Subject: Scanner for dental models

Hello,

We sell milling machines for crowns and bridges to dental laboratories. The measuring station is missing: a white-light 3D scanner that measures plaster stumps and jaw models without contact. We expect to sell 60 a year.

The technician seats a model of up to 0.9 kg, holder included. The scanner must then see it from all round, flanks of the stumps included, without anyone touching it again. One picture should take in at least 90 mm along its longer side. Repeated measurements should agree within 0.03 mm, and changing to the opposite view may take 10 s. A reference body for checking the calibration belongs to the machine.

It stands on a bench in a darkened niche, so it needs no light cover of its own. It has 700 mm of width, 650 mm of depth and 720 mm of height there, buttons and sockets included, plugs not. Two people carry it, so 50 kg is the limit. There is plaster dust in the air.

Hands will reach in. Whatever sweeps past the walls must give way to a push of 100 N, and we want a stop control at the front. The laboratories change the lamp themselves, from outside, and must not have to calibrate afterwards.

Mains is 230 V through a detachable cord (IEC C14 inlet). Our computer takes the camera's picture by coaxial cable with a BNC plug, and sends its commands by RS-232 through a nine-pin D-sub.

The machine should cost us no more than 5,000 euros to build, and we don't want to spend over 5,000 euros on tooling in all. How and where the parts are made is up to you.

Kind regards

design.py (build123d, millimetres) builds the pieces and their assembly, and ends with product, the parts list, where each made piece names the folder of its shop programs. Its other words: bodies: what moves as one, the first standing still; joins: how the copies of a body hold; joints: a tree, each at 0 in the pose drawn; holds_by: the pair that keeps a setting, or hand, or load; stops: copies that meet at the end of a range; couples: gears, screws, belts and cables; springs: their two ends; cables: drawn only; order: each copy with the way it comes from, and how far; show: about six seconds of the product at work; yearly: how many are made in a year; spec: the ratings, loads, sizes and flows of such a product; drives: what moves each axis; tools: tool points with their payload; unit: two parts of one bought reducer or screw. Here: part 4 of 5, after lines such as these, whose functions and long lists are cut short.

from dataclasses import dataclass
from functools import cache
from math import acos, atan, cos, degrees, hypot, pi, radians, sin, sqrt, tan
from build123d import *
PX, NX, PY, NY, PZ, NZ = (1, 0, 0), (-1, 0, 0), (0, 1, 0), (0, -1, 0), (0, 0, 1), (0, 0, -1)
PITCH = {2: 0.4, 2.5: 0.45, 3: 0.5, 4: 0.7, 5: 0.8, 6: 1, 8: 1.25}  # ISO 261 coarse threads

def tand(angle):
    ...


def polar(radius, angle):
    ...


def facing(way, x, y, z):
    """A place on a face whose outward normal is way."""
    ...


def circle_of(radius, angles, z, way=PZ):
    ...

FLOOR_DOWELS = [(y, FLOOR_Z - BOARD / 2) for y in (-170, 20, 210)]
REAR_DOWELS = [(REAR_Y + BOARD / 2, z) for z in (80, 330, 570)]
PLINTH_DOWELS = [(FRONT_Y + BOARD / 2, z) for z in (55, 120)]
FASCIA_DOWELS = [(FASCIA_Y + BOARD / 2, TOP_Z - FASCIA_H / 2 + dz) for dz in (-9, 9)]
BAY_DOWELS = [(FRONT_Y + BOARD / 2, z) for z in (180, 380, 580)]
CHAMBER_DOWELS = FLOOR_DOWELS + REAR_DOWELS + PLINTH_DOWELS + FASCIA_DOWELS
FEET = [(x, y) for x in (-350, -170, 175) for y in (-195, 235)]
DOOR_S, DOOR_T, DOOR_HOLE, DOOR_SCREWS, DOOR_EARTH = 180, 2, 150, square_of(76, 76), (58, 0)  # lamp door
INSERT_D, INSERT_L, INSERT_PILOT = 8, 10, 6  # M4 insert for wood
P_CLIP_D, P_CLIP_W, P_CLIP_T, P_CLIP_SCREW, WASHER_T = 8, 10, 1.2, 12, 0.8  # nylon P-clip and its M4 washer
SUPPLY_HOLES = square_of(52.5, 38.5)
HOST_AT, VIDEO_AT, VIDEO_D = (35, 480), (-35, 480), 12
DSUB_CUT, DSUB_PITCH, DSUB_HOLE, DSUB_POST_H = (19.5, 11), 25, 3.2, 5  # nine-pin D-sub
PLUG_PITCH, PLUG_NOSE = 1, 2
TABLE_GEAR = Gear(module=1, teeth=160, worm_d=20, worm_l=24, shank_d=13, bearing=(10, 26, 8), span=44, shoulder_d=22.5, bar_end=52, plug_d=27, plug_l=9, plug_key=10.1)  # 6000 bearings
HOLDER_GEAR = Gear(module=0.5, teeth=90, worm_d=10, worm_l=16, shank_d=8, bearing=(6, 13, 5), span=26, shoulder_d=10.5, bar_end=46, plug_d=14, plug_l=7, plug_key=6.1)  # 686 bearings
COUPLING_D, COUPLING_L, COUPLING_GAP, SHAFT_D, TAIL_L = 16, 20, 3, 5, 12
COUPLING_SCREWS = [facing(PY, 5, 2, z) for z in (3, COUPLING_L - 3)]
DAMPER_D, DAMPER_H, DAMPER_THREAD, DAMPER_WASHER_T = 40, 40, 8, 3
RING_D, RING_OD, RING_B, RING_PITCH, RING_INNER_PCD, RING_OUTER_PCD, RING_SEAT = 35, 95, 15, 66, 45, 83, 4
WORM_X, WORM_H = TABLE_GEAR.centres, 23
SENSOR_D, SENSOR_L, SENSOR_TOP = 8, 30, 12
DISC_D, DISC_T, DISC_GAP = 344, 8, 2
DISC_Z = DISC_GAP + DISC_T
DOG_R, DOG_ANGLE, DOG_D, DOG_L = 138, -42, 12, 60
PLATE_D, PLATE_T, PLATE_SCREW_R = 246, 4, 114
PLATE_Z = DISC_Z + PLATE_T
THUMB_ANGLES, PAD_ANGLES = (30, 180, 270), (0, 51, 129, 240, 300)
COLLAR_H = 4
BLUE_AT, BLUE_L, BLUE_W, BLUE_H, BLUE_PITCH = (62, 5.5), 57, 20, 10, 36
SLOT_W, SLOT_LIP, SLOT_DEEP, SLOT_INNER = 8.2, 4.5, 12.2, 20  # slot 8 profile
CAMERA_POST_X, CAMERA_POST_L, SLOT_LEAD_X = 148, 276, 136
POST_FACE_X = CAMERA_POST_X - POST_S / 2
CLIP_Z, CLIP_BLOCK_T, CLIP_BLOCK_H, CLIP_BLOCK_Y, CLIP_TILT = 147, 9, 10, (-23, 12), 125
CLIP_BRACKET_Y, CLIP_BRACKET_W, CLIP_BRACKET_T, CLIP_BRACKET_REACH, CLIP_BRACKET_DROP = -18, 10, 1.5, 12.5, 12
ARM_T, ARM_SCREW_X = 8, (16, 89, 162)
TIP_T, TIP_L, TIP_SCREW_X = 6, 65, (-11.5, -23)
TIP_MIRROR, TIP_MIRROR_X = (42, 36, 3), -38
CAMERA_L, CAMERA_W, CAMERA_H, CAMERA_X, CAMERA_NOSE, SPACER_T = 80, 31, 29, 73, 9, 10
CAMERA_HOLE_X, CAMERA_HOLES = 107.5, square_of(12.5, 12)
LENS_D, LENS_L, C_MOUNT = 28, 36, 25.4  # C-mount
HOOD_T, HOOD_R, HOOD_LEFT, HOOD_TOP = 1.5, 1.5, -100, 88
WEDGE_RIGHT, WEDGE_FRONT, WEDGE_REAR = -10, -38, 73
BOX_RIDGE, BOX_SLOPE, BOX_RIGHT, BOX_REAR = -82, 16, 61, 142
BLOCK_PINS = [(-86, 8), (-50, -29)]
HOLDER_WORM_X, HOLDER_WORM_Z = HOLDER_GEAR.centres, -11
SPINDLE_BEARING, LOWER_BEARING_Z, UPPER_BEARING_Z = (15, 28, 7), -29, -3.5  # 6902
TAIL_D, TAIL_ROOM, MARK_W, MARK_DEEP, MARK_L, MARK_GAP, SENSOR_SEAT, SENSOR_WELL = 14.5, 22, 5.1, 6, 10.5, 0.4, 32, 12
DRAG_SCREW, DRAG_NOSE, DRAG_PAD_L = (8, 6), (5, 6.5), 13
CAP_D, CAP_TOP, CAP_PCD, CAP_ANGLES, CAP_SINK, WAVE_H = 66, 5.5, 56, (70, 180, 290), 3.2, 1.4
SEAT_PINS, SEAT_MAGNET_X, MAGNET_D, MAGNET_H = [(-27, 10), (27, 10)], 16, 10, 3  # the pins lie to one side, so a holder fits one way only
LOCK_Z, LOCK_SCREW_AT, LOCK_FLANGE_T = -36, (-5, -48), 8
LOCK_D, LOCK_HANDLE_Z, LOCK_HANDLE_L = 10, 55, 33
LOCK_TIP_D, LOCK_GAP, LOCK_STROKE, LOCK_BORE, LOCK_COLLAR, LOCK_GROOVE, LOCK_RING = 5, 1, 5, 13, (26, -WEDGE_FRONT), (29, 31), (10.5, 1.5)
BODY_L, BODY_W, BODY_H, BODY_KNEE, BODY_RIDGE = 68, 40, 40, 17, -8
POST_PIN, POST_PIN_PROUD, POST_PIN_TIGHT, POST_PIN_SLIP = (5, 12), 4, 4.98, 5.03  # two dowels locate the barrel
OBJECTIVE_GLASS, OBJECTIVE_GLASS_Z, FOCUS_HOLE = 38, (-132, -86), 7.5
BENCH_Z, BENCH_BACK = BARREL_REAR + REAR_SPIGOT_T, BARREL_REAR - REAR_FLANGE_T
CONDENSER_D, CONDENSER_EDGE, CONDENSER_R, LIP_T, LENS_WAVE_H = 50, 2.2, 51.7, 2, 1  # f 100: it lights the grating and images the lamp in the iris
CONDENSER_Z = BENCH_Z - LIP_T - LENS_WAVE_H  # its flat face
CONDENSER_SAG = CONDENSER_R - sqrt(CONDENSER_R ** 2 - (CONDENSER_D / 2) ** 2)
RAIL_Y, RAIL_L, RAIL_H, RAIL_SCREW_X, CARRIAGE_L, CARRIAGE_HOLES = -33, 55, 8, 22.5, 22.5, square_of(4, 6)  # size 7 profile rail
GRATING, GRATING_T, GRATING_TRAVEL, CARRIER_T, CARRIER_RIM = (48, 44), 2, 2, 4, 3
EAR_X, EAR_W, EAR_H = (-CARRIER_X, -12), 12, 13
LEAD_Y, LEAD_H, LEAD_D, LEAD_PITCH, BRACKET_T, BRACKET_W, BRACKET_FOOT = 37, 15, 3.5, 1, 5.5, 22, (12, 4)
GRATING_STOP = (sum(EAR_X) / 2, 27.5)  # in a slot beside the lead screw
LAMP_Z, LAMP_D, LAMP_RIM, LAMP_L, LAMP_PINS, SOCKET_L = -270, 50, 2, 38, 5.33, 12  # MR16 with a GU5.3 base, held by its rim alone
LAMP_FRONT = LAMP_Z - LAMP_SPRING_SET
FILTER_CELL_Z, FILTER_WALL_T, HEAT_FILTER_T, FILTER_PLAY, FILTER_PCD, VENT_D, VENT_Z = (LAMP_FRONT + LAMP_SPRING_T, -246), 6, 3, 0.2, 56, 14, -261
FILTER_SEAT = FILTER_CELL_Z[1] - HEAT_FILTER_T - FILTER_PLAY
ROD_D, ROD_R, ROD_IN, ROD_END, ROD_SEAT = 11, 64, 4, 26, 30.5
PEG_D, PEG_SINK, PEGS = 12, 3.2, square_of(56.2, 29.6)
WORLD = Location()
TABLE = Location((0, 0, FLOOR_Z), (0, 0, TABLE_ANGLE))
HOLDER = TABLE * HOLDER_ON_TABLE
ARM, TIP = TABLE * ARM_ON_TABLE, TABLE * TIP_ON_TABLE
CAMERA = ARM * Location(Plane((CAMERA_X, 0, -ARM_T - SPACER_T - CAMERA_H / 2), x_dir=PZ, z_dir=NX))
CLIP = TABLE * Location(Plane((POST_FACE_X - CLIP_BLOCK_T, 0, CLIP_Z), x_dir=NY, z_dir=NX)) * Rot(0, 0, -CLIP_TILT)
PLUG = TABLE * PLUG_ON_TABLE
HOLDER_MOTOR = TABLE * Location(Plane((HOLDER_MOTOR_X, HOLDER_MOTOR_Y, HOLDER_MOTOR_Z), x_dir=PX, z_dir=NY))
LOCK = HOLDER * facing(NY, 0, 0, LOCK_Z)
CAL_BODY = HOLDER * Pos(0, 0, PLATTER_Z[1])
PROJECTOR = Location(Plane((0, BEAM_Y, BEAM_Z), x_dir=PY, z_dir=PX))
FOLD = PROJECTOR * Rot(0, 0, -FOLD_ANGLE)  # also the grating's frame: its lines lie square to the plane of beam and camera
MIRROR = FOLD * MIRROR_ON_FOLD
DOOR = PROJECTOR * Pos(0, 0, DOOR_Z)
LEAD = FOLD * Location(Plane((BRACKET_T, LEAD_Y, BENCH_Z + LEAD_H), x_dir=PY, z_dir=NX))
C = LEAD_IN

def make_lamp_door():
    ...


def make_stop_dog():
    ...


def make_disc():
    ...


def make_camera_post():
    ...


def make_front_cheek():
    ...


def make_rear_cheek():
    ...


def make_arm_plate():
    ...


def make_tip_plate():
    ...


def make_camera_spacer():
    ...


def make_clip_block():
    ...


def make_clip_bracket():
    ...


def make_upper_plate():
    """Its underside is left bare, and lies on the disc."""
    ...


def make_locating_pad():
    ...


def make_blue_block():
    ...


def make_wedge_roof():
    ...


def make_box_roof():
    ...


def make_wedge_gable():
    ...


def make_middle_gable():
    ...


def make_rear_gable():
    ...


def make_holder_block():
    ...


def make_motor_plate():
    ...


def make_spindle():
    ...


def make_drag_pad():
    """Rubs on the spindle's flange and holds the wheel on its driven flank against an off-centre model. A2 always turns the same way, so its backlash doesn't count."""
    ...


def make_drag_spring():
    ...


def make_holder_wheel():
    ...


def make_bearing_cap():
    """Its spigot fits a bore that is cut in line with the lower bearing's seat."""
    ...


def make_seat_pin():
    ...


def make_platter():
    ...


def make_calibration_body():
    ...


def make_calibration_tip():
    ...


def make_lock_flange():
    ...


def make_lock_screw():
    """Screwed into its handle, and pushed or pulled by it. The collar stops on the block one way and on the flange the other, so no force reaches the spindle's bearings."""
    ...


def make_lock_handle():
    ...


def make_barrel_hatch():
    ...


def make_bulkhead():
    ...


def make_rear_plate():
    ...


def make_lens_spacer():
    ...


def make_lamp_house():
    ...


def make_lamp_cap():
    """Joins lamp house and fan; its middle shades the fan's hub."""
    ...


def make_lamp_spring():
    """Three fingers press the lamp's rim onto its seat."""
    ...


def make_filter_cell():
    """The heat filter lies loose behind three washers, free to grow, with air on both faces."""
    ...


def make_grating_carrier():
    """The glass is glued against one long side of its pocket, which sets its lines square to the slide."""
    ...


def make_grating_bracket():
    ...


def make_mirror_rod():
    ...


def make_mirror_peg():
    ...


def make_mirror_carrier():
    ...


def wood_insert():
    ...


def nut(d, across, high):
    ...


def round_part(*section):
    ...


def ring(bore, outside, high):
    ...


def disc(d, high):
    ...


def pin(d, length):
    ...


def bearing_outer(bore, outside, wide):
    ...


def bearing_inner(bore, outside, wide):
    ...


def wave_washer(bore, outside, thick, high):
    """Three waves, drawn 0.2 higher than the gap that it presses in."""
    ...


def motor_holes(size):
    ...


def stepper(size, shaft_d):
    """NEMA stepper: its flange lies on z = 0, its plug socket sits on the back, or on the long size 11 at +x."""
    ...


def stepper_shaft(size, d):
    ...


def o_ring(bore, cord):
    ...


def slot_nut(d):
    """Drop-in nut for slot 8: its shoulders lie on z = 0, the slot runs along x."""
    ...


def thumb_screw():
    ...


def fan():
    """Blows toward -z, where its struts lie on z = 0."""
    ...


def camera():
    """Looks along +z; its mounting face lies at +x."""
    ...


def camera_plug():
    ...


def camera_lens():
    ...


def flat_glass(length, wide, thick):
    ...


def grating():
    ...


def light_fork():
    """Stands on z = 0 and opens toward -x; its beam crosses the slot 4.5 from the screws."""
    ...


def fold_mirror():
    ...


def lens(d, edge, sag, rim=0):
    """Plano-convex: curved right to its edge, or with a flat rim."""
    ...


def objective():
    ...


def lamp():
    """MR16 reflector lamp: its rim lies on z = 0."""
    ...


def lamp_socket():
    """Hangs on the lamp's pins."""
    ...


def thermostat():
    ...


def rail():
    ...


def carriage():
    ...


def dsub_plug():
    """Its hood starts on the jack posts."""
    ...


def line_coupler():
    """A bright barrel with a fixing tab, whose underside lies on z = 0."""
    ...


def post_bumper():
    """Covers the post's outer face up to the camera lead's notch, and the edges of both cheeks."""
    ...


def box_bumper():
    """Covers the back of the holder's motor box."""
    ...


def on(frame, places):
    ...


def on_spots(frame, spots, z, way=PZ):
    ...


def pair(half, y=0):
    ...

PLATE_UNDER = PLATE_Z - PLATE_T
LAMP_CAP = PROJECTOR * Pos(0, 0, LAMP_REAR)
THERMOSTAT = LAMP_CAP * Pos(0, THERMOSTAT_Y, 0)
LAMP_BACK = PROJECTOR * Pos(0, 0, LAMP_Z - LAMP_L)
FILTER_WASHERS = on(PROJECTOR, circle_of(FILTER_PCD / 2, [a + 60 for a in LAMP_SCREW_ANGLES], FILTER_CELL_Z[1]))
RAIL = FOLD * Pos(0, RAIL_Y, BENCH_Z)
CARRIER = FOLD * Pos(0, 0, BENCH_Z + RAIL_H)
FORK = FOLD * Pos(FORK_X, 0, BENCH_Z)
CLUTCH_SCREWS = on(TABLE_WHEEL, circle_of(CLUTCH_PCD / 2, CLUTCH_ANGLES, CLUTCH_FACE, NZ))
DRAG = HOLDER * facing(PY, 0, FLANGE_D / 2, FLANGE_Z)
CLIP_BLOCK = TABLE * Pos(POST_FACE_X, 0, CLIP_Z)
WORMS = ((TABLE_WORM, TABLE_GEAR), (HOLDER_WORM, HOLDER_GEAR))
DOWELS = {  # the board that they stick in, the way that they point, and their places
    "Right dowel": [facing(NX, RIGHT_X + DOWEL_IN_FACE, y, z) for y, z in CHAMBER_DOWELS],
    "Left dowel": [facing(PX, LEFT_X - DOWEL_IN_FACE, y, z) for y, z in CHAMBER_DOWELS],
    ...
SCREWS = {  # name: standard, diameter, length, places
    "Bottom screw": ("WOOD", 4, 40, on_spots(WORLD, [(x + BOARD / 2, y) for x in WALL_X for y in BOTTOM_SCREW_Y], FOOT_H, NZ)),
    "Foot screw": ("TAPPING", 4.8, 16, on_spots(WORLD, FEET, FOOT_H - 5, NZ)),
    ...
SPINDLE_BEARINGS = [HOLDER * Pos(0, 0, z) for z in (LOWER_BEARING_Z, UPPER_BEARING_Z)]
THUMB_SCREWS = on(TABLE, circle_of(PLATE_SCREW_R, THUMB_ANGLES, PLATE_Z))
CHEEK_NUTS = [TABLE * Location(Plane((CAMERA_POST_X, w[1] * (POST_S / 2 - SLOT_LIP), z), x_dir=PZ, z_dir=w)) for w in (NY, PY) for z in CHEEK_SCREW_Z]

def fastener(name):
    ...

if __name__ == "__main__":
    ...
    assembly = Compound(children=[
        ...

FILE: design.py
        PROJECTOR * make_barrel_hatch(),  # Barrel hatch-1
        PROJECTOR * make_bulkhead(),  # Bulkhead-1
        PROJECTOR * objective(),  # Objective-1
        *[PROJECTOR * Pos(0, 0, z) * lens(OBJECTIVE_GLASS, 4, 2, rim=2) for z in OBJECTIVE_GLASS_Z],  # Objective glass
        *[FOLD * Pos(x, y) * make_mirror_rod() for x, y in pair(ROD_R)],  # Mirror rod
        MIRROR * make_mirror_carrier(),  # Mirror carrier-1
        MIRROR * fold_mirror(),  # Fold mirror-1
        *[MIRROR * Pos(x, y) * make_mirror_peg() for x, y in PEGS],  # Mirror peg
        FOLD * make_rear_plate(),  # Rear plate-1
        FOLD * Pos(0, 0, CONDENSER_Z) * wave_washer(45, 49.6, 0.3, LENS_WAVE_H),  # Lens wave washer-1
        FOLD * Location((0, 0, CONDENSER_Z), (180, 0, 0)) * lens(CONDENSER_D, CONDENSER_EDGE, CONDENSER_SAG),  # Condenser-1
        FOLD * make_lens_spacer(),  # Lens spacer-1
        *[place * wood_insert() for place in on_spots(DOOR, DOOR_SCREWS, 0, NZ)],  # Door insert
        DOOR * make_lamp_door(),  # Lamp door-1
        DOOR * fan(),  # Fan-2
        LAMP_CAP * make_lamp_cap(),  # Lamp cap-1
        THERMOSTAT * thermostat(),  # Thermostat-1
        PROJECTOR * make_lamp_house(),  # Lamp house-1
        PROJECTOR * Pos(0, 0, LAMP_Z) * lamp(),  # Lamp-1
        LAMP_BACK * lamp_socket(),  # Lamp socket-1
        PROJECTOR * Pos(0, 0, LAMP_FRONT) * make_lamp_spring(),  # Lamp spring-1
        PROJECTOR * make_filter_cell(),  # Filter cell-1
        PROJECTOR * Pos(0, 0, FILTER_SEAT) * disc(LAMP_D, HEAT_FILTER_T),  # Heat filter-1
        *[place * ring(3.2, 9, WASHER_T) for place in FILTER_WASHERS],  # Filter washer
        FOLD * Pos(*GRATING_STOP, BENCH_Z - 8) * pin(4, 20),  # Grating stop-1
        RAIL * rail(),  # Rail-1
        RAIL * carriage(),  # Carriage-1
        CARRIER * make_grating_carrier(),  # Grating carrier-1
        CARRIER * Pos(0, 0, CARRIER_T) * grating(),  # Grating-1
        FORK * light_fork(),  # Grating sensor-1
        FOLD * Pos(0, 0, BENCH_Z) * make_grating_bracket(),  # Grating bracket-1
        LEAD * stepper(8, LEAD_D),  # Grating motor-1
        LEAD * stepper_shaft(8, LEAD_D),  # Lead screw-1
        LEAD * Pos(0, 0, BRACKET_T - EAR_X[0]) * round_part((LEAD_D + 0.05, -8), (6, -8), (6, 0), (9, 0), (9, 2), (LEAD_D + 0.05, 2)),  # Lead nut-1
        TABLE * Pos(0, 0, DISC_Z) * make_disc(),  # Disc-1
        TABLE * Pos(*polar(DOG_R, DOG_ANGLE), DISC_GAP) * make_stop_dog(),  # Stop dog-1
        TABLE * Pos(*polar(DOG_R, DOG_ANGLE), DISC_Z) * nut(4, 7, 3.2),  # Dog nut-1
        TABLE * Pos(CAMERA_POST_X, 0, DISC_Z) * make_camera_post(),  # Camera post-1
        *[place * slot_nut(6) for place in CHEEK_NUTS],  # Cheek nut
        TABLE * Location(Plane((POST_FACE_X + SLOT_LIP, 0, CLIP_Z), x_dir=PZ, z_dir=NX)) * slot_nut(4),  # Clip nut-1
        CLIP_BLOCK * make_clip_block(),  # Clip block-1
        CLIP_BLOCK * Pos(0, CLIP_BRACKET_Y, -CLIP_BLOCK_H / 2) * make_clip_bracket(),  # Clip bracket-1
        CLIP * line_coupler(),  # Line coupler-1
        TABLE * make_front_cheek(),  # Front cheek-1
        TABLE * make_rear_cheek(),  # Rear cheek-1
        TABLE * post_bumper(),  # Post bumper-1
        ARM * make_arm_plate(),  # Arm plate-1
        TIP * make_tip_plate(),  # Tip plate-1
        TIP * Pos(TIP_MIRROR_X, 0, -TIP_T) * flat_glass(*TIP_MIRROR),  # Camera mirror-1
        ARM * Pos(CAMERA_HOLE_X, 0, -ARM_T) * make_camera_spacer(),  # Camera spacer-1
        CAMERA * camera(),  # Camera-1
        CAMERA * Pos(0, 0, CAMERA_NOSE) * camera_lens(),  # Camera lens-1
        CAMERA * Pos(0, 0, -CAMERA_L) * camera_plug(),  # Camera plug-1
        TABLE * Pos(0, 0, PLATE_Z) * make_upper_plate(),  # Upper plate-1
        *[place * make_locating_pad() for place in on(TABLE, circle_of(PLATE_SCREW_R, PAD_ANGLES, DISC_Z))],  # Locating pad
        *[place * round_part((6.4, 0), (20, 0), (20, 2.5), (16, COLLAR_H), (6.4, COLLAR_H)) for place in THUMB_SCREWS],  # Thumb collar
        *[place * Pos(0, 0, COLLAR_H) * thumb_screw() for place in THUMB_SCREWS],  # Thumb screw
        TABLE * Pos(*BLUE_AT, PLATE_Z) * make_blue_block(),  # Blue block-1
        *[TABLE * Pos(x, y, PLATE_UNDER) * pin(4, 10) for x, y in BLOCK_PINS],  # Block pin
        HOLDER * make_holder_block(),  # Holder block-1
        HOLDER * facing(PY, 0, TAIL_D / 2 + MARK_GAP, LOCK_Z) * pin(5, SENSOR_L),  # Holder sensor-1
        HOLDER * facing(PY, 0, SENSOR_SEAT, LOCK_Z) * nut(5, 7, 2),  # Holder sensor nut-1
        DRAG * make_drag_pad(),  # Drag pad-1
        DRAG * Pos(0, 0, DRAG_PAD_L) * make_drag_spring(),  # Drag spring-1
        HOLDER_MOTOR * make_motor_plate(),  # Motor plate-1
        HOLDER_MOTOR * stepper(11, SHAFT_D),  # Holder motor-1
        HOLDER_MOTOR * stepper_shaft(11, SHAFT_D),  # Holder motor shaft-1
        TABLE * make_wedge_roof(),  # Wedge roof-1
        TABLE * make_box_roof(),  # Box roof-1
        TABLE * Pos(0, WEDGE_FRONT, 0) * make_wedge_gable(),  # Wedge gable-1
        TABLE * Pos(0, WEDGE_REAR, 0) * make_middle_gable(),  # Middle gable-1
        TABLE * Pos(0, BOX_REAR - HOOD_T, 0) * make_rear_gable(),  # Rear gable-1
        TABLE * Pos(0, BOX_REAR, 0) * box_bumper(),  # Box bumper-1
        PLUG * dsub_plug(),  # D-sub plug-1
        *[place * round_part((0, -11.5), (3, -11.5), (3, 0), (5, 0), (5, 32, C), (0, 32)) for place in on_spots(PLUG, pair(DSUB_PITCH / 2), 9 + DSUB_POST_H)],  # Plug screw
        HOLDER * Pos(0, WEDGE_FRONT, LOCK_Z) * make_lock_flange(),  # Lock flange-1
        LOCK * make_lock_screw(),  # Lock screw-1
        LOCK * Pos(0, 0, sum(LOCK_GROOVE) / 2) * o_ring(*LOCK_RING),  # Lock O-ring-1
        LOCK * Pos(0, 0, LOCK_HANDLE_Z) * make_lock_handle(),  # Lock handle-1
        HOLDER * make_spindle(),  # Spindle-1
        HOLDER * Pos(0, 0, HOLDER_WORM_Z) * make_holder_wheel(),  # Holder wheel-1
        *[place * bearing_outer(*SPINDLE_BEARING) for place in SPINDLE_BEARINGS],  # Spindle bearing outer
        *[place * bearing_inner(*SPINDLE_BEARING) for place in SPINDLE_BEARINGS],  # Spindle bearing inner
        HOLDER * Pos(0, 0, LOWER_BEARING_Z - WAVE_H) * wave_washer(24.4, 27.6, 0.4, WAVE_H),  # Spindle wave washer-1
        HOLDER * make_bearing_cap(),  # Bearing cap-1
        HOLDER * make_platter(),  # Platter-1
        *[CAL_BODY * Pos(x, y) * make_seat_pin() for x, y in SEAT_PINS],  # Seat pin
        *[CAL_BODY * Pos(x, y, z) * disc(MAGNET_D, MAGNET_H) for z in (-MAGNET_H, 0) for x, y in pair(SEAT_MAGNET_X)],  # Magnet
        CAL_BODY * make_calibration_body(),  # Calibration body-1
        CAL_BODY * Pos(0, 0, BODY_H) * make_calibration_tip(),  # Calibration tip-1
        *[place * fastener("Bottom screw") for place in SCREWS["Bottom screw"][3]],  # Bottom screw
        *[place * fastener("Foot screw") for place in SCREWS["Foot screw"][3]],  # Foot screw
        *[place * fastener("Cap screw") for place in SCREWS["Cap screw"][3]],  # Cap screw
        *[place * fastener("Trim screw") for place in SCREWS["Trim screw"][3]],  # Trim screw
        *[place * fastener("Lid screw") for place in SCREWS["Lid screw"][3]],  # Lid screw
        *[place * fastener("Tray screw") for place in SCREWS["Tray screw"][3]],  # Tray screw
        *[place * fastener("Fan screw") for place in SCREWS["Fan screw"][3]],  # Fan screw
        *[place * fastener("Exhaust screw") for place in SCREWS["Exhaust screw"][3]],  # Exhaust screw
        *[place * fastener("Door screw") for place in SCREWS["Door screw"][3]],  # Door screw
        *[place * fastener("Supply screw") for place in SCREWS["Supply screw"][3]],  # Supply screw
        *[place * fastener("Inlet screw") for place in SCREWS["Inlet screw"][3]],  # Inlet screw
        *[place * fastener("Lid earth screw") for place in SCREWS["Lid earth screw"][3]],  # Lid earth screw
        *[place * fastener("Base earth screw") for place in SCREWS["Base earth screw"][3]],  # Base earth screw
        *[place * fastener("Fixed P-clip screw") for place in SCREWS["Fixed P-clip screw"][3]],  # Fixed P-clip screw
        *[place * fastener("Table P-clip screw") for place in SCREWS["Table P-clip screw"][3]],  # Table P-clip screw
        *[place * fastener("Board screw") for place in SCREWS["Board screw"][3]],  # Board screw
        *[place * fastener("Lower damper screw") for place in SCREWS["Lower damper screw"][3]],  # Lower damper screw
        *[place * fastener("Upper damper screw") for place in SCREWS["Upper damper screw"][3]],  # Upper damper screw
        *[place * fastener("Housing screw") for place in SCREWS["Housing screw"][3]],  # Housing screw
        *[place * fastener("Ring screw") for place in SCREWS["Ring screw"][3]],  # Ring screw
        *[place * fastener("Worm housing screw") for place in SCREWS["Worm housing screw"][3]],  # Worm housing screw
        *[place * fastener("Jack screw") for place in SCREWS["Jack screw"][3]],  # Jack screw
        *[place * fastener("Table motor screw") for place in SCREWS["Table motor screw"][3]],  # Table motor screw
        *[place * fastener("Coupling screw") for place in SCREWS["Coupling screw"][3]],  # Coupling screw
        *[place * fastener("Stop screw") for place in SCREWS["Stop screw"][3]],  # Stop screw
        *[place * fastener("Post foot screw") for place in SCREWS["Post foot screw"][3]],  # Post foot screw
        *[place * fastener("Post head screw") for place in SCREWS["Post head screw"][3]],  # Post head screw
        *[place * fastener("Hatch screw") for place in SCREWS["Hatch screw"][3]],  # Hatch screw
        *[place * fastener("Bulkhead screw") for place in SCREWS["Bulkhead screw"][3]],  # Bulkhead screw
        *[place * fastener("Focus screw") for place in SCREWS["Focus screw"][3]],  # Focus screw
        *[place * fastener("Rod screw") for place in SCREWS["Rod screw"][3]],  # Rod screw
        *[place * fastener("Peg screw") for place in SCREWS["Peg screw"][3]],  # Peg screw
        *[place * fastener("Rear plate screw") for place in SCREWS["Rear plate screw"][3]],  # Rear plate screw
        *[place * fastener("Spacer screw") for place in SCREWS["Spacer screw"][3]],  # Spacer screw
        *[place * fastener("Lamp house screw") for place in SCREWS["Lamp house screw"][3]],  # Lamp house screw
        *[place * fastener("Lamp cap screw") for place in SCREWS["Lamp cap screw"][3]],  # Lamp cap screw
        *[place * fastener("Filter screw") for place in SCREWS["Filter screw"][3]],  # Filter screw
        *[place * fastener("Thermostat screw") for place in SCREWS["Thermostat screw"][3]],  # Thermostat screw
        *[place * fastener("Rail screw") for place in SCREWS["Rail screw"][3]],  # Rail screw
        *[place * fastener("Bracket screw") for place in SCREWS["Bracket screw"][3]],  # Bracket screw
        *[place * fastener("Fork screw") for place in SCREWS["Fork screw"][3]],  # Fork screw
        *[place * fastener("Grating motor screw") for place in SCREWS["Grating motor screw"][3]],  # Grating motor screw
        *[place * fastener("Carrier screw") for place in SCREWS["Carrier screw"][3]],  # Carrier screw

        *[place * fastener("Table wheel screw") for place in SCREWS["Table wheel screw"][3]],  # Table wheel screw
        *[place * fastener("Hub screw") for place in SCREWS["Hub screw"][3]],  # Hub screw
        *[place * fastener("Disc screw") for place in SCREWS["Disc screw"][3]],  # Disc screw
        *[place * fastener("Camera post screw") for place in SCREWS["Camera post screw"][3]],  # Camera post screw
        *[place * fastener("Cheek screw") for place in SCREWS["Cheek screw"][3]],  # Cheek screw
        *[place * fastener("Front arm screw") for place in SCREWS["Front arm screw"][3]],  # Front arm screw
        *[place * fastener("Rear arm screw") for place in SCREWS["Rear arm screw"][3]],  # Rear arm screw
        *[place * fastener("Camera screw") for place in SCREWS["Camera screw"][3]],  # Camera screw
        *[place * fastener("Clip screw") for place in SCREWS["Clip screw"][3]],  # Clip screw
        *[place * fastener("Clip bracket screw") for place in SCREWS["Clip bracket screw"][3]],  # Clip bracket screw
        *[place * fastener("Pad screw") for place in SCREWS["Pad screw"][3]],  # Pad screw
        *[place * fastener("Blue block screw") for place in SCREWS["Blue block screw"][3]],  # Blue block screw
        *[place * fastener("Block screw") for place in SCREWS["Block screw"][3]],  # Block screw
        *[place * fastener("Motor plate screw") for place in SCREWS["Motor plate screw"][3]],  # Motor plate screw
        *[place * fastener("Holder motor screw") for place in SCREWS["Holder motor screw"][3]],  # Holder motor screw
        *[place * fastener("Hood screw") for place in SCREWS["Hood screw"][3]],  # Hood screw
        *[place * fastener("Drag screw") for place in SCREWS["Drag screw"][3]],  # Drag screw
        *[place * fastener("Lock flange screw") for place in SCREWS["Lock flange screw"][3]],  # Lock flange screw
        *[place * fastener("Bearing cap screw") for place in SCREWS["Bearing cap screw"][3]],  # Bearing cap screw
        *[place * fastener("Holder wheel screw") for place in SCREWS["Holder wheel screw"][3]],  # Holder wheel screw
        *[place * fastener("Platter screw") for place in SCREWS["Platter screw"][3]],  # Platter screw
        *[place * fastener("Tip screw") for place in SCREWS["Tip screw"][3]],  # Tip screw
    ])


# ---- The product
def copies(name, *numbers):
    return [f"{name}-{n}" for n in numbers or range(1, len(SCREWS[name][3]) + 1)]


def first(*names):
    return [f"{name}-1" for name in names]


def all_screws(*names):
    return [copy for name in names for copy in copies(name)]


def point(frame, x=0, y=0, z=0):
    return [round(v, 3) for v in (frame * Pos(x, y, z)).position]


def heading(frame, way=PZ):
    return [round(v, 6) for v in (frame * Pos(way)).position - frame.position]


def thread(male, d, start, end, pitch=None):
    return {"male": male, "d": d, "pitch": pitch or PITCH[d], "from": list(start), "to": list(end)}


def holes(d, spots, z0, z1):
    return [thread(False, d, (x, y, z0), (x, y, z1)) for x, y in spots]


def axial(male, d, z0, z1, pitch=None):
    return [thread(male, d, (0, 0, z0), (0, 0, z1), pitch)]


def bought(name, material, finish, grams, threads=None, **more):
    return {"bought": name, "material": material, "finish": finish, "grams": grams, **({"threads": threads} if threads else {}), **more}


ALU, BLACK, SPECKLED, TEXTURED = "aluminium 6061-T6", "#17171b anodised aluminium", "#66799b paint", "#141416 paint"
MADE = {
    ("MDF", SPECKLED): ["Bottom", "Outer wall", "Partition", "Right wall", "Floor", "Rear wall", "Plinth front", "Fascia", "Corner block"],
    ("MDF", "black paint"): ["Bay front"],
    ("MDF", "MDF"): ["Lid batten"],
    ("stainless steel 304", "stainless steel"): ["Top cap", "Edge trim", "Lid", "Clip bracket", "Clutch ring"],
    ("stainless steel 303", "stainless steel"): ["Spindle", "Lock screw", "Locating pad", "Seat pin"],
    ("galvanised steel DX51D", "zinc steel"): ["Tray", "Lamp door"],
    ("FR4", "green plastic"): ["Motion board"],
    (ALU, "aluminium"): ["Base plate", "Clip block", "Holder block", "Motor plate", "Hub", "Worm housing"],
    ("aluminium 6063-T6", "#c4c5c6 anodised aluminium"): ["Fixed post", "Camera post"],
    (ALU, BLACK): ["Stage housing", "Disc", "Front cheek", "Rear cheek", "Arm plate", "Tip plate", "Camera spacer", "Bearing cap", "Platter", "Calibration body", "Lock flange", "Lock handle", "Barrel",
                   "Bulkhead", "Rear plate", "Lamp house", "Lamp cap", "Lens spacer", "Grating carrier", "Grating bracket", "Mirror rod", "Mirror peg", "Mirror carrier", "Filter cell"],
    ("aluminium 5052-H32", BLACK): ["Barrel hatch"],
    (ALU, TEXTURED): ["Upper plate"],
    (ALU, "#1c4f8c anodised aluminium"): ["Blue block"],
    (ALU, "#55554f anodised aluminium"): ["Wheel carrier"],
    (ALU, "white paint"): ["Calibration tip"],
    ("steel DC01", TEXTURED): ["Wedge roof", "Box roof", "Wedge gable", "Middle gable", "Rear gable"],
    ("alloy steel 42CrMo4", "steel"): ["Worm", "Table worm"],
    ("free-cutting steel 11SMnPb30", "zinc steel"): ["Stop dog"],
    ("phosphor bronze", "bronze"): ["Table wheel", "Holder wheel"],
    ("brass C360", "brass"): ["Preload plug", "Table preload plug"],
    ("spring steel", "steel"): ["Clutch spring", "Drag spring"],
    ("stainless spring steel 301", "stainless steel"): ["Lamp spring"],
    ("acetal (POM)", "white plastic"): ["Drag pad"],
}
PIECES = {name: {"folder": name.lower().replace(" ", "_"), "material": material, "finish": finish} for (material, finish), names in MADE.items() for name in names}
PIECES.update({name: {"bought": f"{standard} {'M' * standard.startswith('ISO')}{d}x{length}", "finish": "stainless steel"} for name, (standard, d, length, _) in SCREWS.items()})
PIECES["Bulkhead screw"]["finish"] = "blackened steel"
PIECES["Lock flange screw"] = bought("slotted cheese head screw ISO 1207 M3 x 16, A2", "stainless steel", "stainless steel", 1.1, axial(True, 3, 0, -16))
PIECES["Lamp spring"]["flexible"] = True
for plug, gear in (("Table preload plug", TABLE_GEAR), ("Preload plug", HOLDER_GEAR)):
    PIECES[plug]["threads"] = axial(True, gear.plug_d, -gear.plug_l, -PLUG_NOSE, PLUG_PITCH)
PIECES["Worm housing"]["threads"] = [thread(False, TABLE_GEAR.plug_d, *((0, -TABLE_GEAR.span - y, WORM_H) for y in (TABLE_GEAR.plug_l, 1)), PLUG_PITCH)]
PIECES["Holder block"]["threads"] = [thread(False, HOLDER_GEAR.plug_d, *((HOLDER_WORM_X, y, HOLDER_WORM_Z) for y in (WEDGE_FRONT + HOOD_T, -HOLDER_GEAR.span - 1)), PLUG_PITCH),
                                     thread(False, 5, *((0, y, LOCK_Z) for y in (SENSOR_SEAT, TAIL_ROOM / 2)), 0.5)]
PIECES["Lock screw"]["threads"] = axial(True, 6, LOCK_HANDLE_Z + 2, LOCK_HANDLE_Z + 10)
PIECES["Lock handle"]["threads"] = axial(False, 6, 0, 13)
ROLLER_RING = "bolted crossed roller bearing 35 x 95 x 15, static 22.3 kN"
MOTOR_17, MOTOR_11 = "NEMA stepper motor 17, 42 x 40, round shaft 5, 0.42 N m, 1.7 A", "NEMA stepper motor 11, 28 x 51, round shaft 5, 0.12 N m, 0.7 A"
MOTOR_8 = "NEMA 8 lead screw stepper motor, 20 x 28, 0.016 N m, 0.5 A, screw 3.5 x 1 with anti-backlash nut"
GUIDE, FILTER = "profile rail and carriage miniature 7, standard, 55 long, 0.98 kN", "snap-on fan filter 80 mm with guard and mat"
OBJECTIVE = "projection lens f 75 mm, stopped to f/8, barrel 42.5 mm"
STOP_BUTTON, DSUB_PLUG, BNC = "emergency stop button 22 mm, 40 mm head, twist release, 2 NC, 10 A", "D-sub plug, 9 pins, with hood and two locking screws", "BNC bulkhead socket, M12 x 1, with nut"
PIECES.update({
    "Dowel": bought("beech dowel 6 x 25", "beech", "beech", 0.6),
    "Foot": bought("rubber foot 25 x 12, screw hole M5, 14 kg", "rubber", "black rubber", 6),
    "Fan": bought("axial fan 80 x 80 x 25, 24 V 2 W, 64 m3/h", "pbt", "black plastic", 74),
    "Filter guard": bought(FILTER, "ABS", "black plastic", 8),
    "Filter mat": bought(FILTER, "foam", "#b9b4a8 plastic", 1),
    "Filter grille": bought(FILTER, "ABS", "#26272b plastic", 9),
    "Stop button": bought(STOP_BUTTON, "pa6", "red plastic", 28, axial(True, 22, 0, -15, 1.5)),
    "Stop button nut": bought(STOP_BUTTON, "pa6", "grey plastic", 4, axial(False, 22, 0, 6, 1.5)),
    "Stop contacts": bought(STOP_BUTTON, "pa6", "grey plastic", 28),
    "Lamp supply": bought("enclosed power supply 12 V 100 W, 8.5 A, 129 x 97 x 30", "aluminium", "aluminium", 340, holes(3, SUPPLY_HOLES, 0, 3)),
    "Motor supply": bought("enclosed power supply 24 V 108 W, 4.5 A, 129 x 97 x 30", "aluminium", "aluminium", 340, holes(3, SUPPLY_HOLES, 0, 3)),
    "Mains inlet": bought("IEC appliance inlet with switch and fuse, C14, 10 A, screwed", "pa6", "black plastic", 30),
    "Earth screw": {"bought": "STUD M4x12"},
    "Earth nut": {"bought": "ISO4032 M4"},
    "Earth washer": bought("spring lock washer M4, DIN 127 B, 4.1 x 7.6 x 0.9", "spring steel", "zinc steel", 0.2),
    "Panel nut": {"bought": "ISO4032 M3"},
    "Stop nut": {"bought": "ISO4032 M6"},
    "P-clip": bought("nylon P-clip 8 mm, 10 wide, M4, black", "pa6", "black plastic", 0.7),
    "P-clip washer": {"bought": "ISO7089 M4"},
    "Damper washer": bought("extra large washer for wood ISO7094 M8, 9 x 28 x 3, zinc steel", "mild steel", "zinc steel", 13),
    "Lock O-ring": {"bought": "ORING 10.5x1.5"},
    "Grating stop": {"bought": "ISO2338 4x20"},
    "Dog nut": {"bought": "ISO4032 M4", "finish": "stainless steel"},
    "Sensor nut": {"bought": "ISO4035 M8x1"},
    "Standoff": {"bought": "STANDOFF M3x8"},
    "Video socket": bought(BNC, "brass", "nickel", 12, axial(True, VIDEO_D, 0, -10, 1)),
    "Video nut": bought(BNC, "brass", "nickel", 2, axial(False, VIDEO_D, 0, 2.5, 1)),
    "D-sub socket": bought("D-sub panel socket, 9 pins, 5 A", "steel", "nickel", 6),
    "Jack post": bought("D-sub jack post M3 x 6", "brass", "nickel", 1, axial(True, 3, 0, -6) + axial(False, 3, DSUB_POST_H, 1)),
    "D-sub plug": bought(DSUB_PLUG, "ABS", "#2a2a2c plastic", 16),
    "Plug screw": bought(DSUB_PLUG, "steel", "blackened steel", 3, axial(True, 3, -7, -11.5)),
    "Damper": bought("rubber buffer mount 40 x 40 M8, two tapped holes", "rubber NR", "black rubber", 95, axial(False, 8, 0, DAMPER_THREAD) + axial(False, 8, DAMPER_H, DAMPER_H - DAMPER_THREAD)),
    "Housing pin": {"bought": "ISO2338 4x12"},
    "Pivot pin": {"bought": "ISO2338 4x20"},
    "Post pin": {"bought": "ISO2338 5x12"},
    "Clutch screw": bought("shoulder screw 6 x 12, M5, ISO 7379, 12.9", "alloy steel 12.9", "blackened steel", 6.4, axial(True, 5, -2.4, -9.5)),
    "Door insert": bought("screw-in nut for board, M4, 8 x 10, without flange", "zinc alloy", "zinc", 0.7, axial(False, 4, -3, -INSERT_L) + axial(True, INSERT_D, 0, -INSERT_L, -2.5)),
    "Filter washer": bought("large or penny washer ISO7093 M3, 9 x 0.8, zinc steel", "mild steel", "zinc steel", 0.3),
    "Block pin": {"bought": "ISO2338 4x10"},
    "Magnet": {"bought": "MAGNET 10x3"},
    "Roller ring outer": bought(ROLLER_RING, "bearing steel", "ground steel", 371),
    "Roller ring inner": bought(ROLLER_RING, "bearing steel", "ground steel", 249, holes(4, [polar(RING_INNER_PCD / 2, a) for a in range(0, 360, 45)], RING_B, 0)),
    "Table worm bearing outer": {"bought": "BEARING 6000"},
    "Table worm bearing inner": {"bought": "BEARING 6000"},
    "Worm bearing outer": {"bought": "BEARING 686"},
    "Worm bearing inner": {"bought": "BEARING 686"},
    "Spindle bearing outer": {"bought": "BEARING 6902"},
    "Spindle bearing inner": {"bought": "BEARING 6902"},
    "Spindle wave washer": bought("wave spring washer 27.6 x 24.4 x 0.4, free height 2.3, 40 N", "spring steel", "blackened steel", 0.4, flexible=True),
    "Lens wave washer": bought("wave spring washer 49.6 x 45 x 0.3, free height 3, 9 N", "spring steel", "blackened steel", 0.8, flexible=True),
    "Coupling": bought("flexible beam coupling 16 x 20, bores 5 and 5, with clamping hubs, 0.5 N m", "aluminium", "aluminium", 9,
                       [thread(False, 2, point(place, z=-2.4), point(place, z=-7)) for place in COUPLING_SCREWS]),
    "Table motor": bought(MOTOR_17, "laminated steel", "black paint", 276, holes(3, motor_holes(17), 0, -5)),
    "Table motor shaft": bought(MOTOR_17, "stainless steel 303", "ground steel", 4),
    "Holder motor": bought(MOTOR_11, "laminated steel", "black paint", 196, holes(2.5, motor_holes(11), 0, -3)),
    "Holder motor shaft": bought(MOTOR_11, "stainless steel 303", "ground steel", 4),
    "Grating motor": bought(MOTOR_8, "laminated steel", "black paint", 55, holes(2, motor_holes(8), 0, -3)),
    "Lead screw": bought(MOTOR_8, "stainless steel 303", "ground steel", 3),
    "Lead nut": bought(MOTOR_8, "brass", "brass", 2, axial(True, 6, 0, -8)),
    "Table sensor": bought("inductive proximity sensor M8 x 1 x 30, NPN, 24 V, 2 mm", "stainless steel", "nickel", 12, axial(True, SENSOR_D, 0, SENSOR_L, 1)),
    "Holder sensor": bought("inductive proximity sensor M5 x 0.5 x 30, NPN, 24 V, 1 mm", "stainless steel", "nickel", 4, axial(True, 5, 0, 30, 0.5)),
    "Holder sensor nut": bought("thin lock nut M5 x 0.5", "brass", "nickel", 0.4, axial(False, 5, 0, 2, 0.5)),
    "Stop pad": bought("polyurethane tube spring 16 x 6.2 x 25, 90 Shore A", "polyurethane", "#c8a23c plastic", 5),
    "Post bumper": bought("soft sponge rubber 5 mm, self-adhesive, cut to outline, 52 x 310", "foam", "black rubber", 8),
    "Box bumper": bought("soft sponge rubber 5 mm, self-adhesive, cut to outline, 161 x 74", "foam", "black rubber", 7),
    "Objective": bought(OBJECTIVE, "aluminium", "black paint", 95),
    "Objective glass": bought(OBJECTIVE, "glass", "clear", 15),
    "Fold mirror": bought("elliptical front-surface mirror 152 x 108 x 12", "glass", "chrome", 385),
    "Camera mirror": bought("front-surface mirror 42 x 36 x 3", "glass", "chrome", 11),
    "Condenser": bought("singlet lens 50 mm, plano-convex, f 100 mm, glass", "glass", "clear", 23),
    "Heat filter": bought("heat-absorbing filter glass 50 x 3, toughened, finely frosted on one face", "glass", "clear", 15),
    "Grating": bought("chrome-on-glass grating 48 x 44 x 2, lines at 0.4 mm pitch, wide or narrow in a 7-bit chain code", "glass", "clear", 10),
    "Grating sensor": bought("slotted photo sensor, 6 mm slot, NPN, 24 V, repeats to 0.005 mm", "pbt", "black plastic", 3),
    "Lamp": bought("halogen reflector lamp MR16 GU5.3, 12 V 50 W, 10 degrees, cold mirror", "glass", "chrome", 28),
    "Lamp socket": bought("ceramic lamp socket GU5.3, push-on, with leads, 12 V 10 A", "ceramic", "white plastic", 7),
    "Thermostat": bought("snap disc thermostat KSD301, 70 C, opens when hot, 10 A", "phenolic", "black plastic", 6),
    "Rail": bought(GUIDE, "bearing steel", "ground steel", 12),
    "Carriage": bought(GUIDE, "bearing steel", "ground steel", 10, holes(2, CARRIAGE_HOLES, RAIL_H, RAIL_H - 2.5)),
    "Cheek nut": bought("T-slot nut for profile, slot 8, M6, drop-in, steel", "mild steel", "zinc steel", 14, axial(False, 6, 1.2, -6.4)),
    "Clip nut": bought("T-slot nut for profile, slot 8, M4, drop-in, steel", "mild steel", "zinc steel", 14, axial(False, 4, 1.2, -6.4)),
    "Line coupler": bought("in-line cable coupler, 8 pins, 2 A, with fixing tab", "brass", "nickel", 9),
    "Camera": bought("CCD camera, 2/3 inch, C-mount, 12 V 2 W, 29 x 31 x 80", "aluminium", "#34373c paint", 110,
                     [thread(False, 3, *((CAMERA_H / 2 - deep, y, CAMERA_X - CAMERA_HOLE_X - x) for deep in (0, 7))) for x, y in CAMERA_HOLES] + axial(False, C_MOUNT, CAMERA_NOSE, 4, 0.794)),
    "Camera lens": bought("C-mount lens f 25 mm", "aluminium and glass", "black paint", 45, axial(True, C_MOUNT, 0, -4, 0.794)),
    "Camera plug": bought("circular push-pull plug, 12 pins, 14.7 x 40", "brass", "nickel", 16),
    "Thumb screw": bought("panel thumb screw M6 x 16 with ribbed knob and collar", "steel", "#3a3b3d plastic", 16, axial(True, 6, -COLLAR_H, -COLLAR_H - PLATE_T - DISC_T)),
    "Thumb collar": bought("panel thumb screw M6 x 16 with ribbed knob and collar", "stainless steel", "stainless steel", 7),
})

CLUTCH_SPRINGS, CLUTCH_BOLTS = (copies(name, *range(1, len(CLUTCH_SCREWS) + 1)) for name in ("Clutch spring", "Clutch screw"))
BODIES = {
    "frame": [],
    "table": first("Roller ring inner", "Wheel carrier", "Table wheel", "Clutch ring", "Hub", "Disc", "Stop dog", "Dog nut", "Camera post", "Clip nut", "Clip block", "Clip bracket", "Line coupler",
                   "Front cheek", "Rear cheek", "Arm plate", "Tip plate", "Camera mirror", "Camera spacer", "Camera", "Camera lens", "Camera plug", "Upper plate", "Blue block", "Holder block",
                   "Holder sensor", "Motor plate", "Holder motor", "Holder sensor nut", "Drag pad", "Drag spring", "Preload plug", "Wedge roof", "Box roof", "Wedge gable", "Middle gable", "Rear gable",
                   "D-sub socket", "D-sub plug", "Lock flange", "Spindle wave washer", "Bearing cap", "Post bumper", "Box bumper") + CLUTCH_SPRINGS + CLUTCH_BOLTS
    + copies("Cheek nut", 1, 2, 3, 4) + copies("Locating pad", 1, 2, 3, 4, 5) + copies("Thumb collar", 1, 2, 3) + copies("Thumb screw", 1, 2, 3) + copies("Block pin", 1, 2) + copies("Jack post", 1, 2)
    + copies("Plug screw", 1, 2) + copies("Worm bearing outer", 1, 2) + copies("Spindle bearing outer", 1, 2) + copies("Panel nut", 1, 2) + ["P-clip-2", "P-clip washer-2"]
    + all_screws("Table wheel screw", "Hub screw", "Disc screw", "Camera post screw", "Cheek screw", "Front arm screw", "Rear arm screw", "Camera screw", "Clip screw", "Clip bracket screw", "Pad screw",
                 "Blue block screw", "Block screw", "Motor plate screw", "Holder motor screw", "Hood screw", "Drag screw", "Lock flange screw", "Bearing cap screw", "Table P-clip screw"),
    "table worm": first("Table worm", "Coupling", "Table motor shaft") + copies("Table worm bearing inner", 1, 2) + copies("Coupling screw", 1, 2),
    "holder": first("Spindle", "Holder wheel", "Platter", "Calibration body", "Calibration tip") + copies("Spindle bearing inner", 1, 2) + copies("Seat pin", 1, 2) + copies("Magnet", 1, 2, 3, 4)
    + all_screws("Holder wheel screw", "Platter screw", "Tip screw"),
    "holder worm": ["Worm-1", "Coupling-2", "Holder motor shaft-1"] + copies("Worm bearing inner", 1, 2) + copies("Coupling screw", 3, 4),
    "lock": first("Lock screw", "Lock handle", "Lock O-ring"),
    "grating slide": first("Carriage", "Grating carrier", "Grating", "Lead nut") + copies("Carrier screw"),
    "lead screw": first("Lead screw"),
}

CHAMBER_BOARDS = ["Floor"] * len(FLOOR_DOWELS) + ["Rear wall"] * len(REAR_DOWELS) + ["Plinth front"] * len(PLINTH_DOWELS) + ["Fascia"] * len(FASCIA_DOWELS)
DOWELLED = [(wall, board) for wall in ("Right wall", "Partition") for board in CHAMBER_BOARDS] + [(wall, "Bay front") for wall in ("Partition", "Outer wall") for _ in BAY_DOWELS]
DOWELLED += [("Bottom",)] * len(DOWELS["Bottom dowel"])  # dry in the walls, so that the cabinet lifts off
JOINS = [[f"Dowel-{n}", f"{board}-1", "glue"] for n, boards in enumerate(DOWELLED, 1) for board in boards]
JOINS += [[*first(a, b), how] for a, b, how in (
    ("Corner block", "Fascia", "glue"), ("Corner block", "Right wall", "glue"), ("Floor", "Rear wall", "glue"), ("Floor", "Plinth front", "glue"), ("Lid batten", "Partition", "glue"),
    ("Wedge gable", "Wedge roof", "weld"), ("Middle gable", "Box roof", "weld"), ("Rear gable", "Box roof", "weld"), ("Wedge roof", "Box roof", "weld"),  # TIG
    ("Wedge roof", "Middle gable", "weld"), ("Fold mirror", "Mirror carrier", "glue"), ("Camera mirror", "Tip plate", "glue"), ("Grating", "Grating carrier", "glue"),
    ("Coupling", "Table worm", "clamp"), ("Coupling", "Table motor shaft", "clamp"), ("Pivot pin", "Base plate", "press"), ("Grating stop", "Rear plate", "press"))]
JOINS += [["Camera plug-1", "Camera-1", "press"], ["Lamp socket-1", "Lamp-1", "press"]]  # a push-pull latch and sprung contacts
JOINS += [["Lock handle-1", "Lock screw-1", "glue"]]  # threadlocker; a removable grade goes on the preload plugs, the dog's nut and the screws of jack, clutch, drag, wheels, hub and platter
JOINS += [["Spindle bearing outer-2", "Bearing cap-1", "glue"]]  # retaining compound
JOINS += [[*first(bumper, host), "glue"] for bumper, host in (("Post bumper", "Camera post"), ("Post bumper", "Front cheek"), ("Post bumper", "Rear cheek"), ("Box bumper", "Rear gable"))]
JOINS += [["Coupling-2", shaft, "clamp"] for shaft in ("Worm-1", "Holder motor shaft-1")]
JOINS += [[f"{shaft} bearing inner-{n}", f"{shaft}-1", "press"] for shaft in ("Table worm", "Worm", "Spindle") for n in (1, 2)]
JOINS += [[f"{pin}-{n}", f"{host}-1", "press"] for pin, host in (("Housing pin", "Base plate"), ("Block pin", "Holder block"), ("Seat pin", "Platter"), ("Post pin", "Fixed post")) for n in (1, 2)]
JOINS += [[copy, "Tray-1", "press"] for copy in copies("Standoff", 1, 2, 3, 4) + copies("Earth screw", 1, 2, 3)] + [["Earth screw-4", "Lamp door-1", "press"]]
JOINS += [[f"Magnet-{n}", "Platter-1" if n < 3 else "Calibration body-1", "glue"] for n in (1, 2, 3, 4)] + [[f"Magnet-{n}", f"Magnet-{n + 2}", "magnet"] for n in (1, 2)]


# ---- Order of assembly
def put(what, frame=WORLD, way=PZ, travel=60, **more):
    return {"put": [what] if isinstance(what, str) else what, "from": heading(frame, way), "travel": travel, **more}


def start(what):
    return {"put": [what]}


def drive(*names):
    """Screws go in along their axes, those that point the same way in one step."""
    steps = {}
    for name in names:
        _, _, length, places = SCREWS[name]
        for copy, place in zip(copies(name), places):
            steps.setdefault((name, *(round(v, 3) for v in heading(place))), put([], place, PZ, length + 2))["put"].append(copy)
    return list(steps.values())


def group(name, *steps):
    return {"group": name, "steps": [s for step in steps for s in (step if isinstance(step, list) else [step])]}


def bearing(kind, n):
    return [f"{kind} bearing outer-{n}", f"{kind} bearing inner-{n}"]


def worm_steps(n, worm, plug):
    frame, gear = WORMS[n - 1]
    return [group(f"worm {n}", start(f"{worm}-1"), put(bearing(worm, 1), frame, NZ, 15), put(bearing(worm, 2), frame, PZ, 35)),
            put(f"@worm {n}", frame, NZ, 2 * gear.bar_end + 20), put(f"{plug}-1", frame, NZ, 15),
            group(f"coupling {n}", start(f"Coupling-{n}"), put(copies("Coupling screw", 2 * n - 1, 2 * n), frame, PY, 15)), put(f"@coupling {n}", frame, PZ, 45)]


HALF_DOWELS = len(CHAMBER_DOWELS)
ORDER = group(
    "all", start("Bottom-1"), put(copies("Foot", *range(1, len(FEET) + 1)), way=NZ, travel=20), drive("Foot screw"),
    put(copies("Dowel", *range(27, 33)), travel=15),
    group("base", start("Base plate-1"), put(copies("Housing pin", 1, 2), travel=15),
          group("table stage", start("Stage housing-1"), put(first("Roller ring outer", "Roller ring inner"), travel=20), drive("Ring screw"),
                group("clutch", start("Wheel carrier-1"), put("Table wheel-1", way=NZ, travel=15), put("Clutch ring-1", way=NZ, travel=10), put(CLUTCH_SPRINGS, way=NZ, travel=10),
                      put(CLUTCH_BOLTS, way=NZ, travel=25)),
                put("@clutch", way=NZ), drive("Table wheel screw"), put("Hub-1", travel=20), drive("Hub screw")),
          put("@table stage", travel=20), drive("Housing screw"),
          group("table drive", start("Worm housing-1"), worm_steps(1, "Table worm", "Table preload plug"), put(first("Table motor", "Table motor shaft"), way=PY, travel=30), drive("Table motor screw")),
          put("@table drive", way=PX, travel=50), put("Pivot pin-1", travel=25), drive("Jack screw", "Worm housing screw"),
          put(copies("Table sensor", 1, 2, 3), way=NZ, travel=30), put(copies("Sensor nut", 1, 2, 3), travel=20),
          put(copies("Stop pad", 1, 2), travel=10), drive("Stop screw"), put(copies("Stop nut", 1, 2), way=NZ, travel=12), put("Earth washer-6", travel=10), drive("Base earth screw"),
          put("Fixed post-1", travel=10), drive("Post foot screw"), put(copies("Post pin", 1, 2), travel=15),
          put(copies("Damper", 1, 2, 3, 4), way=NZ, travel=10), drive("Upper damper screw")),
    put("@base", travel=20), put(copies("Damper washer", 1, 2, 3, 4), way=NZ, travel=15), drive("Lower damper screw"),
    group("cabinet", start("Partition-1"), put(copies("Dowel", *range(HALF_DOWELS + 1, 2 * HALF_DOWELS + 1)), way=PX, travel=15),
          *[put(board, way=PX, travel=30) for board in first("Floor", "Rear wall", "Plinth front", "Fascia")], put(copies("Dowel", *range(1, HALF_DOWELS + 1)), way=PX, travel=25),
          put("Right wall-1", way=PX, travel=20), put("Corner block-1", way=NY, travel=20), put(copies("Dowel", 21, 22, 23), way=NX, travel=15), put("Bay front-1", way=NX, travel=30),
          put(copies("Dowel", 24, 25, 26), way=NX, travel=25), put("Outer wall-1", way=NX, travel=20), put("Lid batten-1", travel=25),
          put(copies("Door insert", 1, 2, 3, 4), way=NX, travel=15)),
    put("@cabinet", travel=450), drive("Bottom screw"),
    put("Fan-1", way=NY, travel=500), put("Filter guard-1", way=NY, travel=480), drive("Fan screw"), put("Filter mat-1", way=NY, travel=480), put("Filter grille-1", way=NY, travel=480),
    put("Stop button-1", way=NY, travel=30), {"put": ["Stop button nut-1"], "path": [[0, 40, 0], [0, 0, 130]]}, {"put": ["Stop contacts-1"], "path": [[0, 20, 0], [0, 0, 130]]},
    group("projector", start("Barrel-1"), group("lens board", start("Bulkhead-1"), put(["Objective-1"] + copies("Objective glass", 1, 2), PROJECTOR, PZ, 30)), put("@lens board", PROJECTOR, NZ, 150), drive("Bulkhead screw", "Focus screw"),
          put(copies("Mirror rod", 1, 2), PROJECTOR, PZ, 10),
          group("mirror", start("Mirror carrier-1"), put(copies("Mirror peg", 1, 2, 3, 4), MIRROR, NZ, 10), drive("Peg screw"), put("Fold mirror-1", MIRROR, NZ, 20)),
          put("@mirror", PROJECTOR, PZ, 100), drive("Rod screw")),
    {"put": ["@projector"], "path": [[0, 0, POST_PIN_PROUD + 0.2], [25, 0, 0], [0, -480, 0]]}, put(copies("Post head screw"), travel=200),
    {"put": ["Barrel hatch-1"], "path": [[0, 0, 12], [0, -480, 0]]}, drive("Hatch screw"),
    group("slide unit", start("Rear plate-1"), put("Grating stop-1", FOLD, PZ, 10), put(first("Rail", "Carriage"), FOLD, PZ, 20), drive("Rail screw"),
          group("grating drive", start("Grating bracket-1"), put(first("Grating motor", "Lead screw"), LEAD, NZ, 40), drive("Grating motor screw"),
                group("grating holder", start("Grating carrier-1"), put("Grating-1", FOLD, PZ, 20), put("Lead nut-1", LEAD, PZ, 15)), put("@grating holder", LEAD, PZ, 15)),
          put("@grating drive", FOLD, PZ, 30), drive("Carrier screw", "Bracket screw"), put("Grating sensor-1", FOLD, PX, 15), drive("Fork screw"),
          *[put(copy, FOLD, NZ, 20) for copy in first("Lens wave washer", "Condenser", "Lens spacer")], drive("Spacer screw")),
    put("@slide unit", way=NX, travel=230), drive("Rear plate screw"),
    put("P-clip-1", travel=90), put("P-clip washer-1", travel=90), put(copies("Fixed P-clip screw"), travel=90),  # round the turntable's leads, once they are drawn through the hub
    group("turntable", start("Disc-1"), put("Stop dog-1", way=NZ, travel=25), put("Dog nut-1", travel=15), put("Camera post-1", travel=10), drive("Camera post screw"),
          put("P-clip-2", way=NZ, travel=10), put("P-clip washer-2", way=NZ, travel=10), drive("Table P-clip screw"),
          put(["Clip nut-1"] + copies("Cheek nut", 1, 3), travel=160), put(copies("Cheek nut", 2, 4)),
          group("clip", start("Clip block-1"), put("Clip bracket-1", way=NZ, travel=10), drive("Clip bracket screw")), put("@clip", TABLE, NX, 20), put("Line coupler-1", TABLE, NX, 20), drive("Clip screw"),
          group("arm", start("Arm plate-1"), put("Camera spacer-1", ARM, NZ, 10), group("camera", start("Camera-1"), put("Camera lens-1", CAMERA, PZ, 10), put("Camera plug-1", CAMERA, NZ, 10)),
                put("@camera", ARM, NZ, 10), drive("Camera screw"), put("Front cheek-1", TABLE, NY, 10), group("tip", start("Tip plate-1"), put("Camera mirror-1", TIP, NZ, 10)),
                put("@tip", TABLE, PY, 50), drive("Front arm screw"), put("Rear cheek-1", TABLE, PY, 10), drive("Rear arm screw")),
          put("@arm", travel=80), drive("Cheek screw"), put("Post bumper-1", TABLE, PX, 10)),
    {"put": ["@turntable"], "path": [[0, 0, 62], [0, -450, 0]]}, drive("Disc screw"),
    group("wedge unit", start("Upper plate-1"), put(copies("Locating pad", 1, 2, 3, 4, 5), way=NZ, travel=10), drive("Pad screw"), put("Blue block-1", travel=10), drive("Blue block screw"),
          group("holder drive", start("Holder block-1"), put(copies("Block pin", 1, 2), way=NZ, travel=10), worm_steps(2, "Worm", "Preload plug"),
                group("spindle", start("Spindle-1"), put("Holder wheel-1", HOLDER, PZ, 35), drive("Holder wheel screw"), put(bearing("Spindle", 1), HOLDER, NZ, 25), put(bearing("Spindle", 2), HOLDER, PZ, 20)),
                put("Spindle wave washer-1", HOLDER, PZ, 40), put("@spindle", HOLDER, PZ, 50, lead=round(HOLDER_GEAR.lead * HOLDER_GEAR.teeth / tand(HOLDER_GEAR.lead_angle)), at=point(HOLDER)),
                put("Bearing cap-1", HOLDER, PZ, 20), drive("Bearing cap screw"),
                *[put(copy, TABLE, PY, 45) for copy in first("Holder sensor", "Holder sensor nut", "Drag pad", "Drag spring")], drive("Drag screw")),
          put("@holder drive", travel=10), drive("Block screw"),
          group("holder motor", start("Motor plate-1"), put(first("Holder motor", "Holder motor shaft"), TABLE, PY, 25), drive("Holder motor screw")),
          put("@holder motor", TABLE, PY, 15), drive("Motor plate screw"),
          group("hood", start("Box roof-1"), put("Middle gable-1", TABLE, NY, 10), put("Rear gable-1", TABLE, PY, 10),
                group("wedge shell", start("Wedge roof-1"), put("Wedge gable-1", TABLE, NY, 10)), put("@wedge shell", TABLE, NY, 10), put("Box bumper-1", TABLE, PY, 10),
                put("D-sub socket-1", PLUG, PZ, 15), put(copies("Jack post", 1, 2), PLUG, PZ, 10), put(copies("Panel nut", 1, 2), PLUG, NZ, 12)),
          put("@hood", travel=80), drive("Hood screw"),
          group("platter", start("Platter-1"), put(copies("Seat pin", 1, 2) + copies("Magnet", 1, 2), HOLDER, PZ, 10)), put("@platter", HOLDER, PZ, 10), drive("Platter screw"),
          group("lock", start("Lock screw-1"), put("Lock O-ring-1", LOCK, NZ, 30)), put("@lock", LOCK, PZ, 35),
          put("Lock flange-1", LOCK, PZ, 30), drive("Lock flange screw"), put("Lock handle-1", LOCK, PZ, 15)),
    {"put": ["@wedge unit"], "path": [[0, 0, 20], [0, -450, 0]]}, put(copies("Thumb collar", 1, 2, 3), travel=10), put(copies("Thumb screw", 1, 2, 3), travel=20),
    put("D-sub plug-1", PLUG, PZ, 15), put(copies("Plug screw", 1, 2), PLUG, PZ, 15),
    group("calibration piece", start("Calibration body-1"), put(copies("Magnet", 3, 4), HOLDER, NZ, 10), put("Calibration tip-1", HOLDER, PZ, 25), drive("Tip screw")),
    put("@calibration piece", HOLDER, PZ, 15),
    group("electrics", start("Tray-1"), put(copies("Standoff", 1, 2, 3, 4) + copies("Earth screw", 1, 2, 3), way=PY, travel=15), put(first("Lamp supply", "Motor supply"), way=NY, travel=10), drive("Supply screw"),
          put("Motion board-1", way=NY, travel=10), drive("Board screw"), put(["Mains inlet-1", "D-sub socket-2", "Video socket-1"], way=PY, travel=40), drive("Inlet screw"),
          put(copies("Jack post", 3, 4), way=PY, travel=10), put(copies("Earth washer", 1, 2, 3), way=NY, travel=20),
          put(copies("Earth nut", 1, 2, 3) + ["Video nut-1"] + copies("Panel nut", 3, 4, 5, 6), way=NY, travel=40)),
    put("@electrics", way=PY, travel=45), drive("Tray screw"),
    group("lamp unit", start("Lamp house-1"), put("Lamp-1", DOOR, PZ, 50), put("Lamp spring-1", DOOR, PZ, 10),
          group("heat filter", start("Filter cell-1"), put("Heat filter-1", DOOR, PZ, 10), put(copies("Filter washer", 1, 2, 3), DOOR, PZ, 10), drive("Filter screw")),
          put("@heat filter", DOOR, PZ, 10), drive("Lamp house screw"), put("Lamp socket-1", DOOR, NZ, 70),
          group("lamp cap", start("Lamp cap-1"), put("Thermostat-1", DOOR, PZ, 10), drive("Thermostat screw")), put("@lamp cap", DOOR, NZ, 30), drive("Lamp cap screw"), put("Fan-2", DOOR, NZ, 10),
          group("door", start("Lamp door-1"), put("Earth screw-4", DOOR, NZ, 15), put("Earth washer-4", DOOR, PZ, 15), put("Earth nut-4", DOOR, PZ, 15)), put("@door", DOOR, NZ, 15), drive("Exhaust screw")),
    put("@lamp unit", DOOR, NZ, 160), drive("Door screw"),
    put("Top cap-1", travel=10), put("Edge trim-1", travel=10),
    group("lid", start("Lid-1"), drive("Lid earth screw"), put("Earth washer-5", way=NZ, travel=15), put("Earth nut-5", way=NZ, travel=15)), put("@lid", travel=20),
    drive("Cap screw", "Trim screw", "Lid screw"),
)["steps"]

# ---- Cables
def way(body, frame, *corners):
    return [(body, (frame * Pos(corner)).position) for corner in corners]


def fixed(*corners):
    return way("frame", WORLD, *corners)
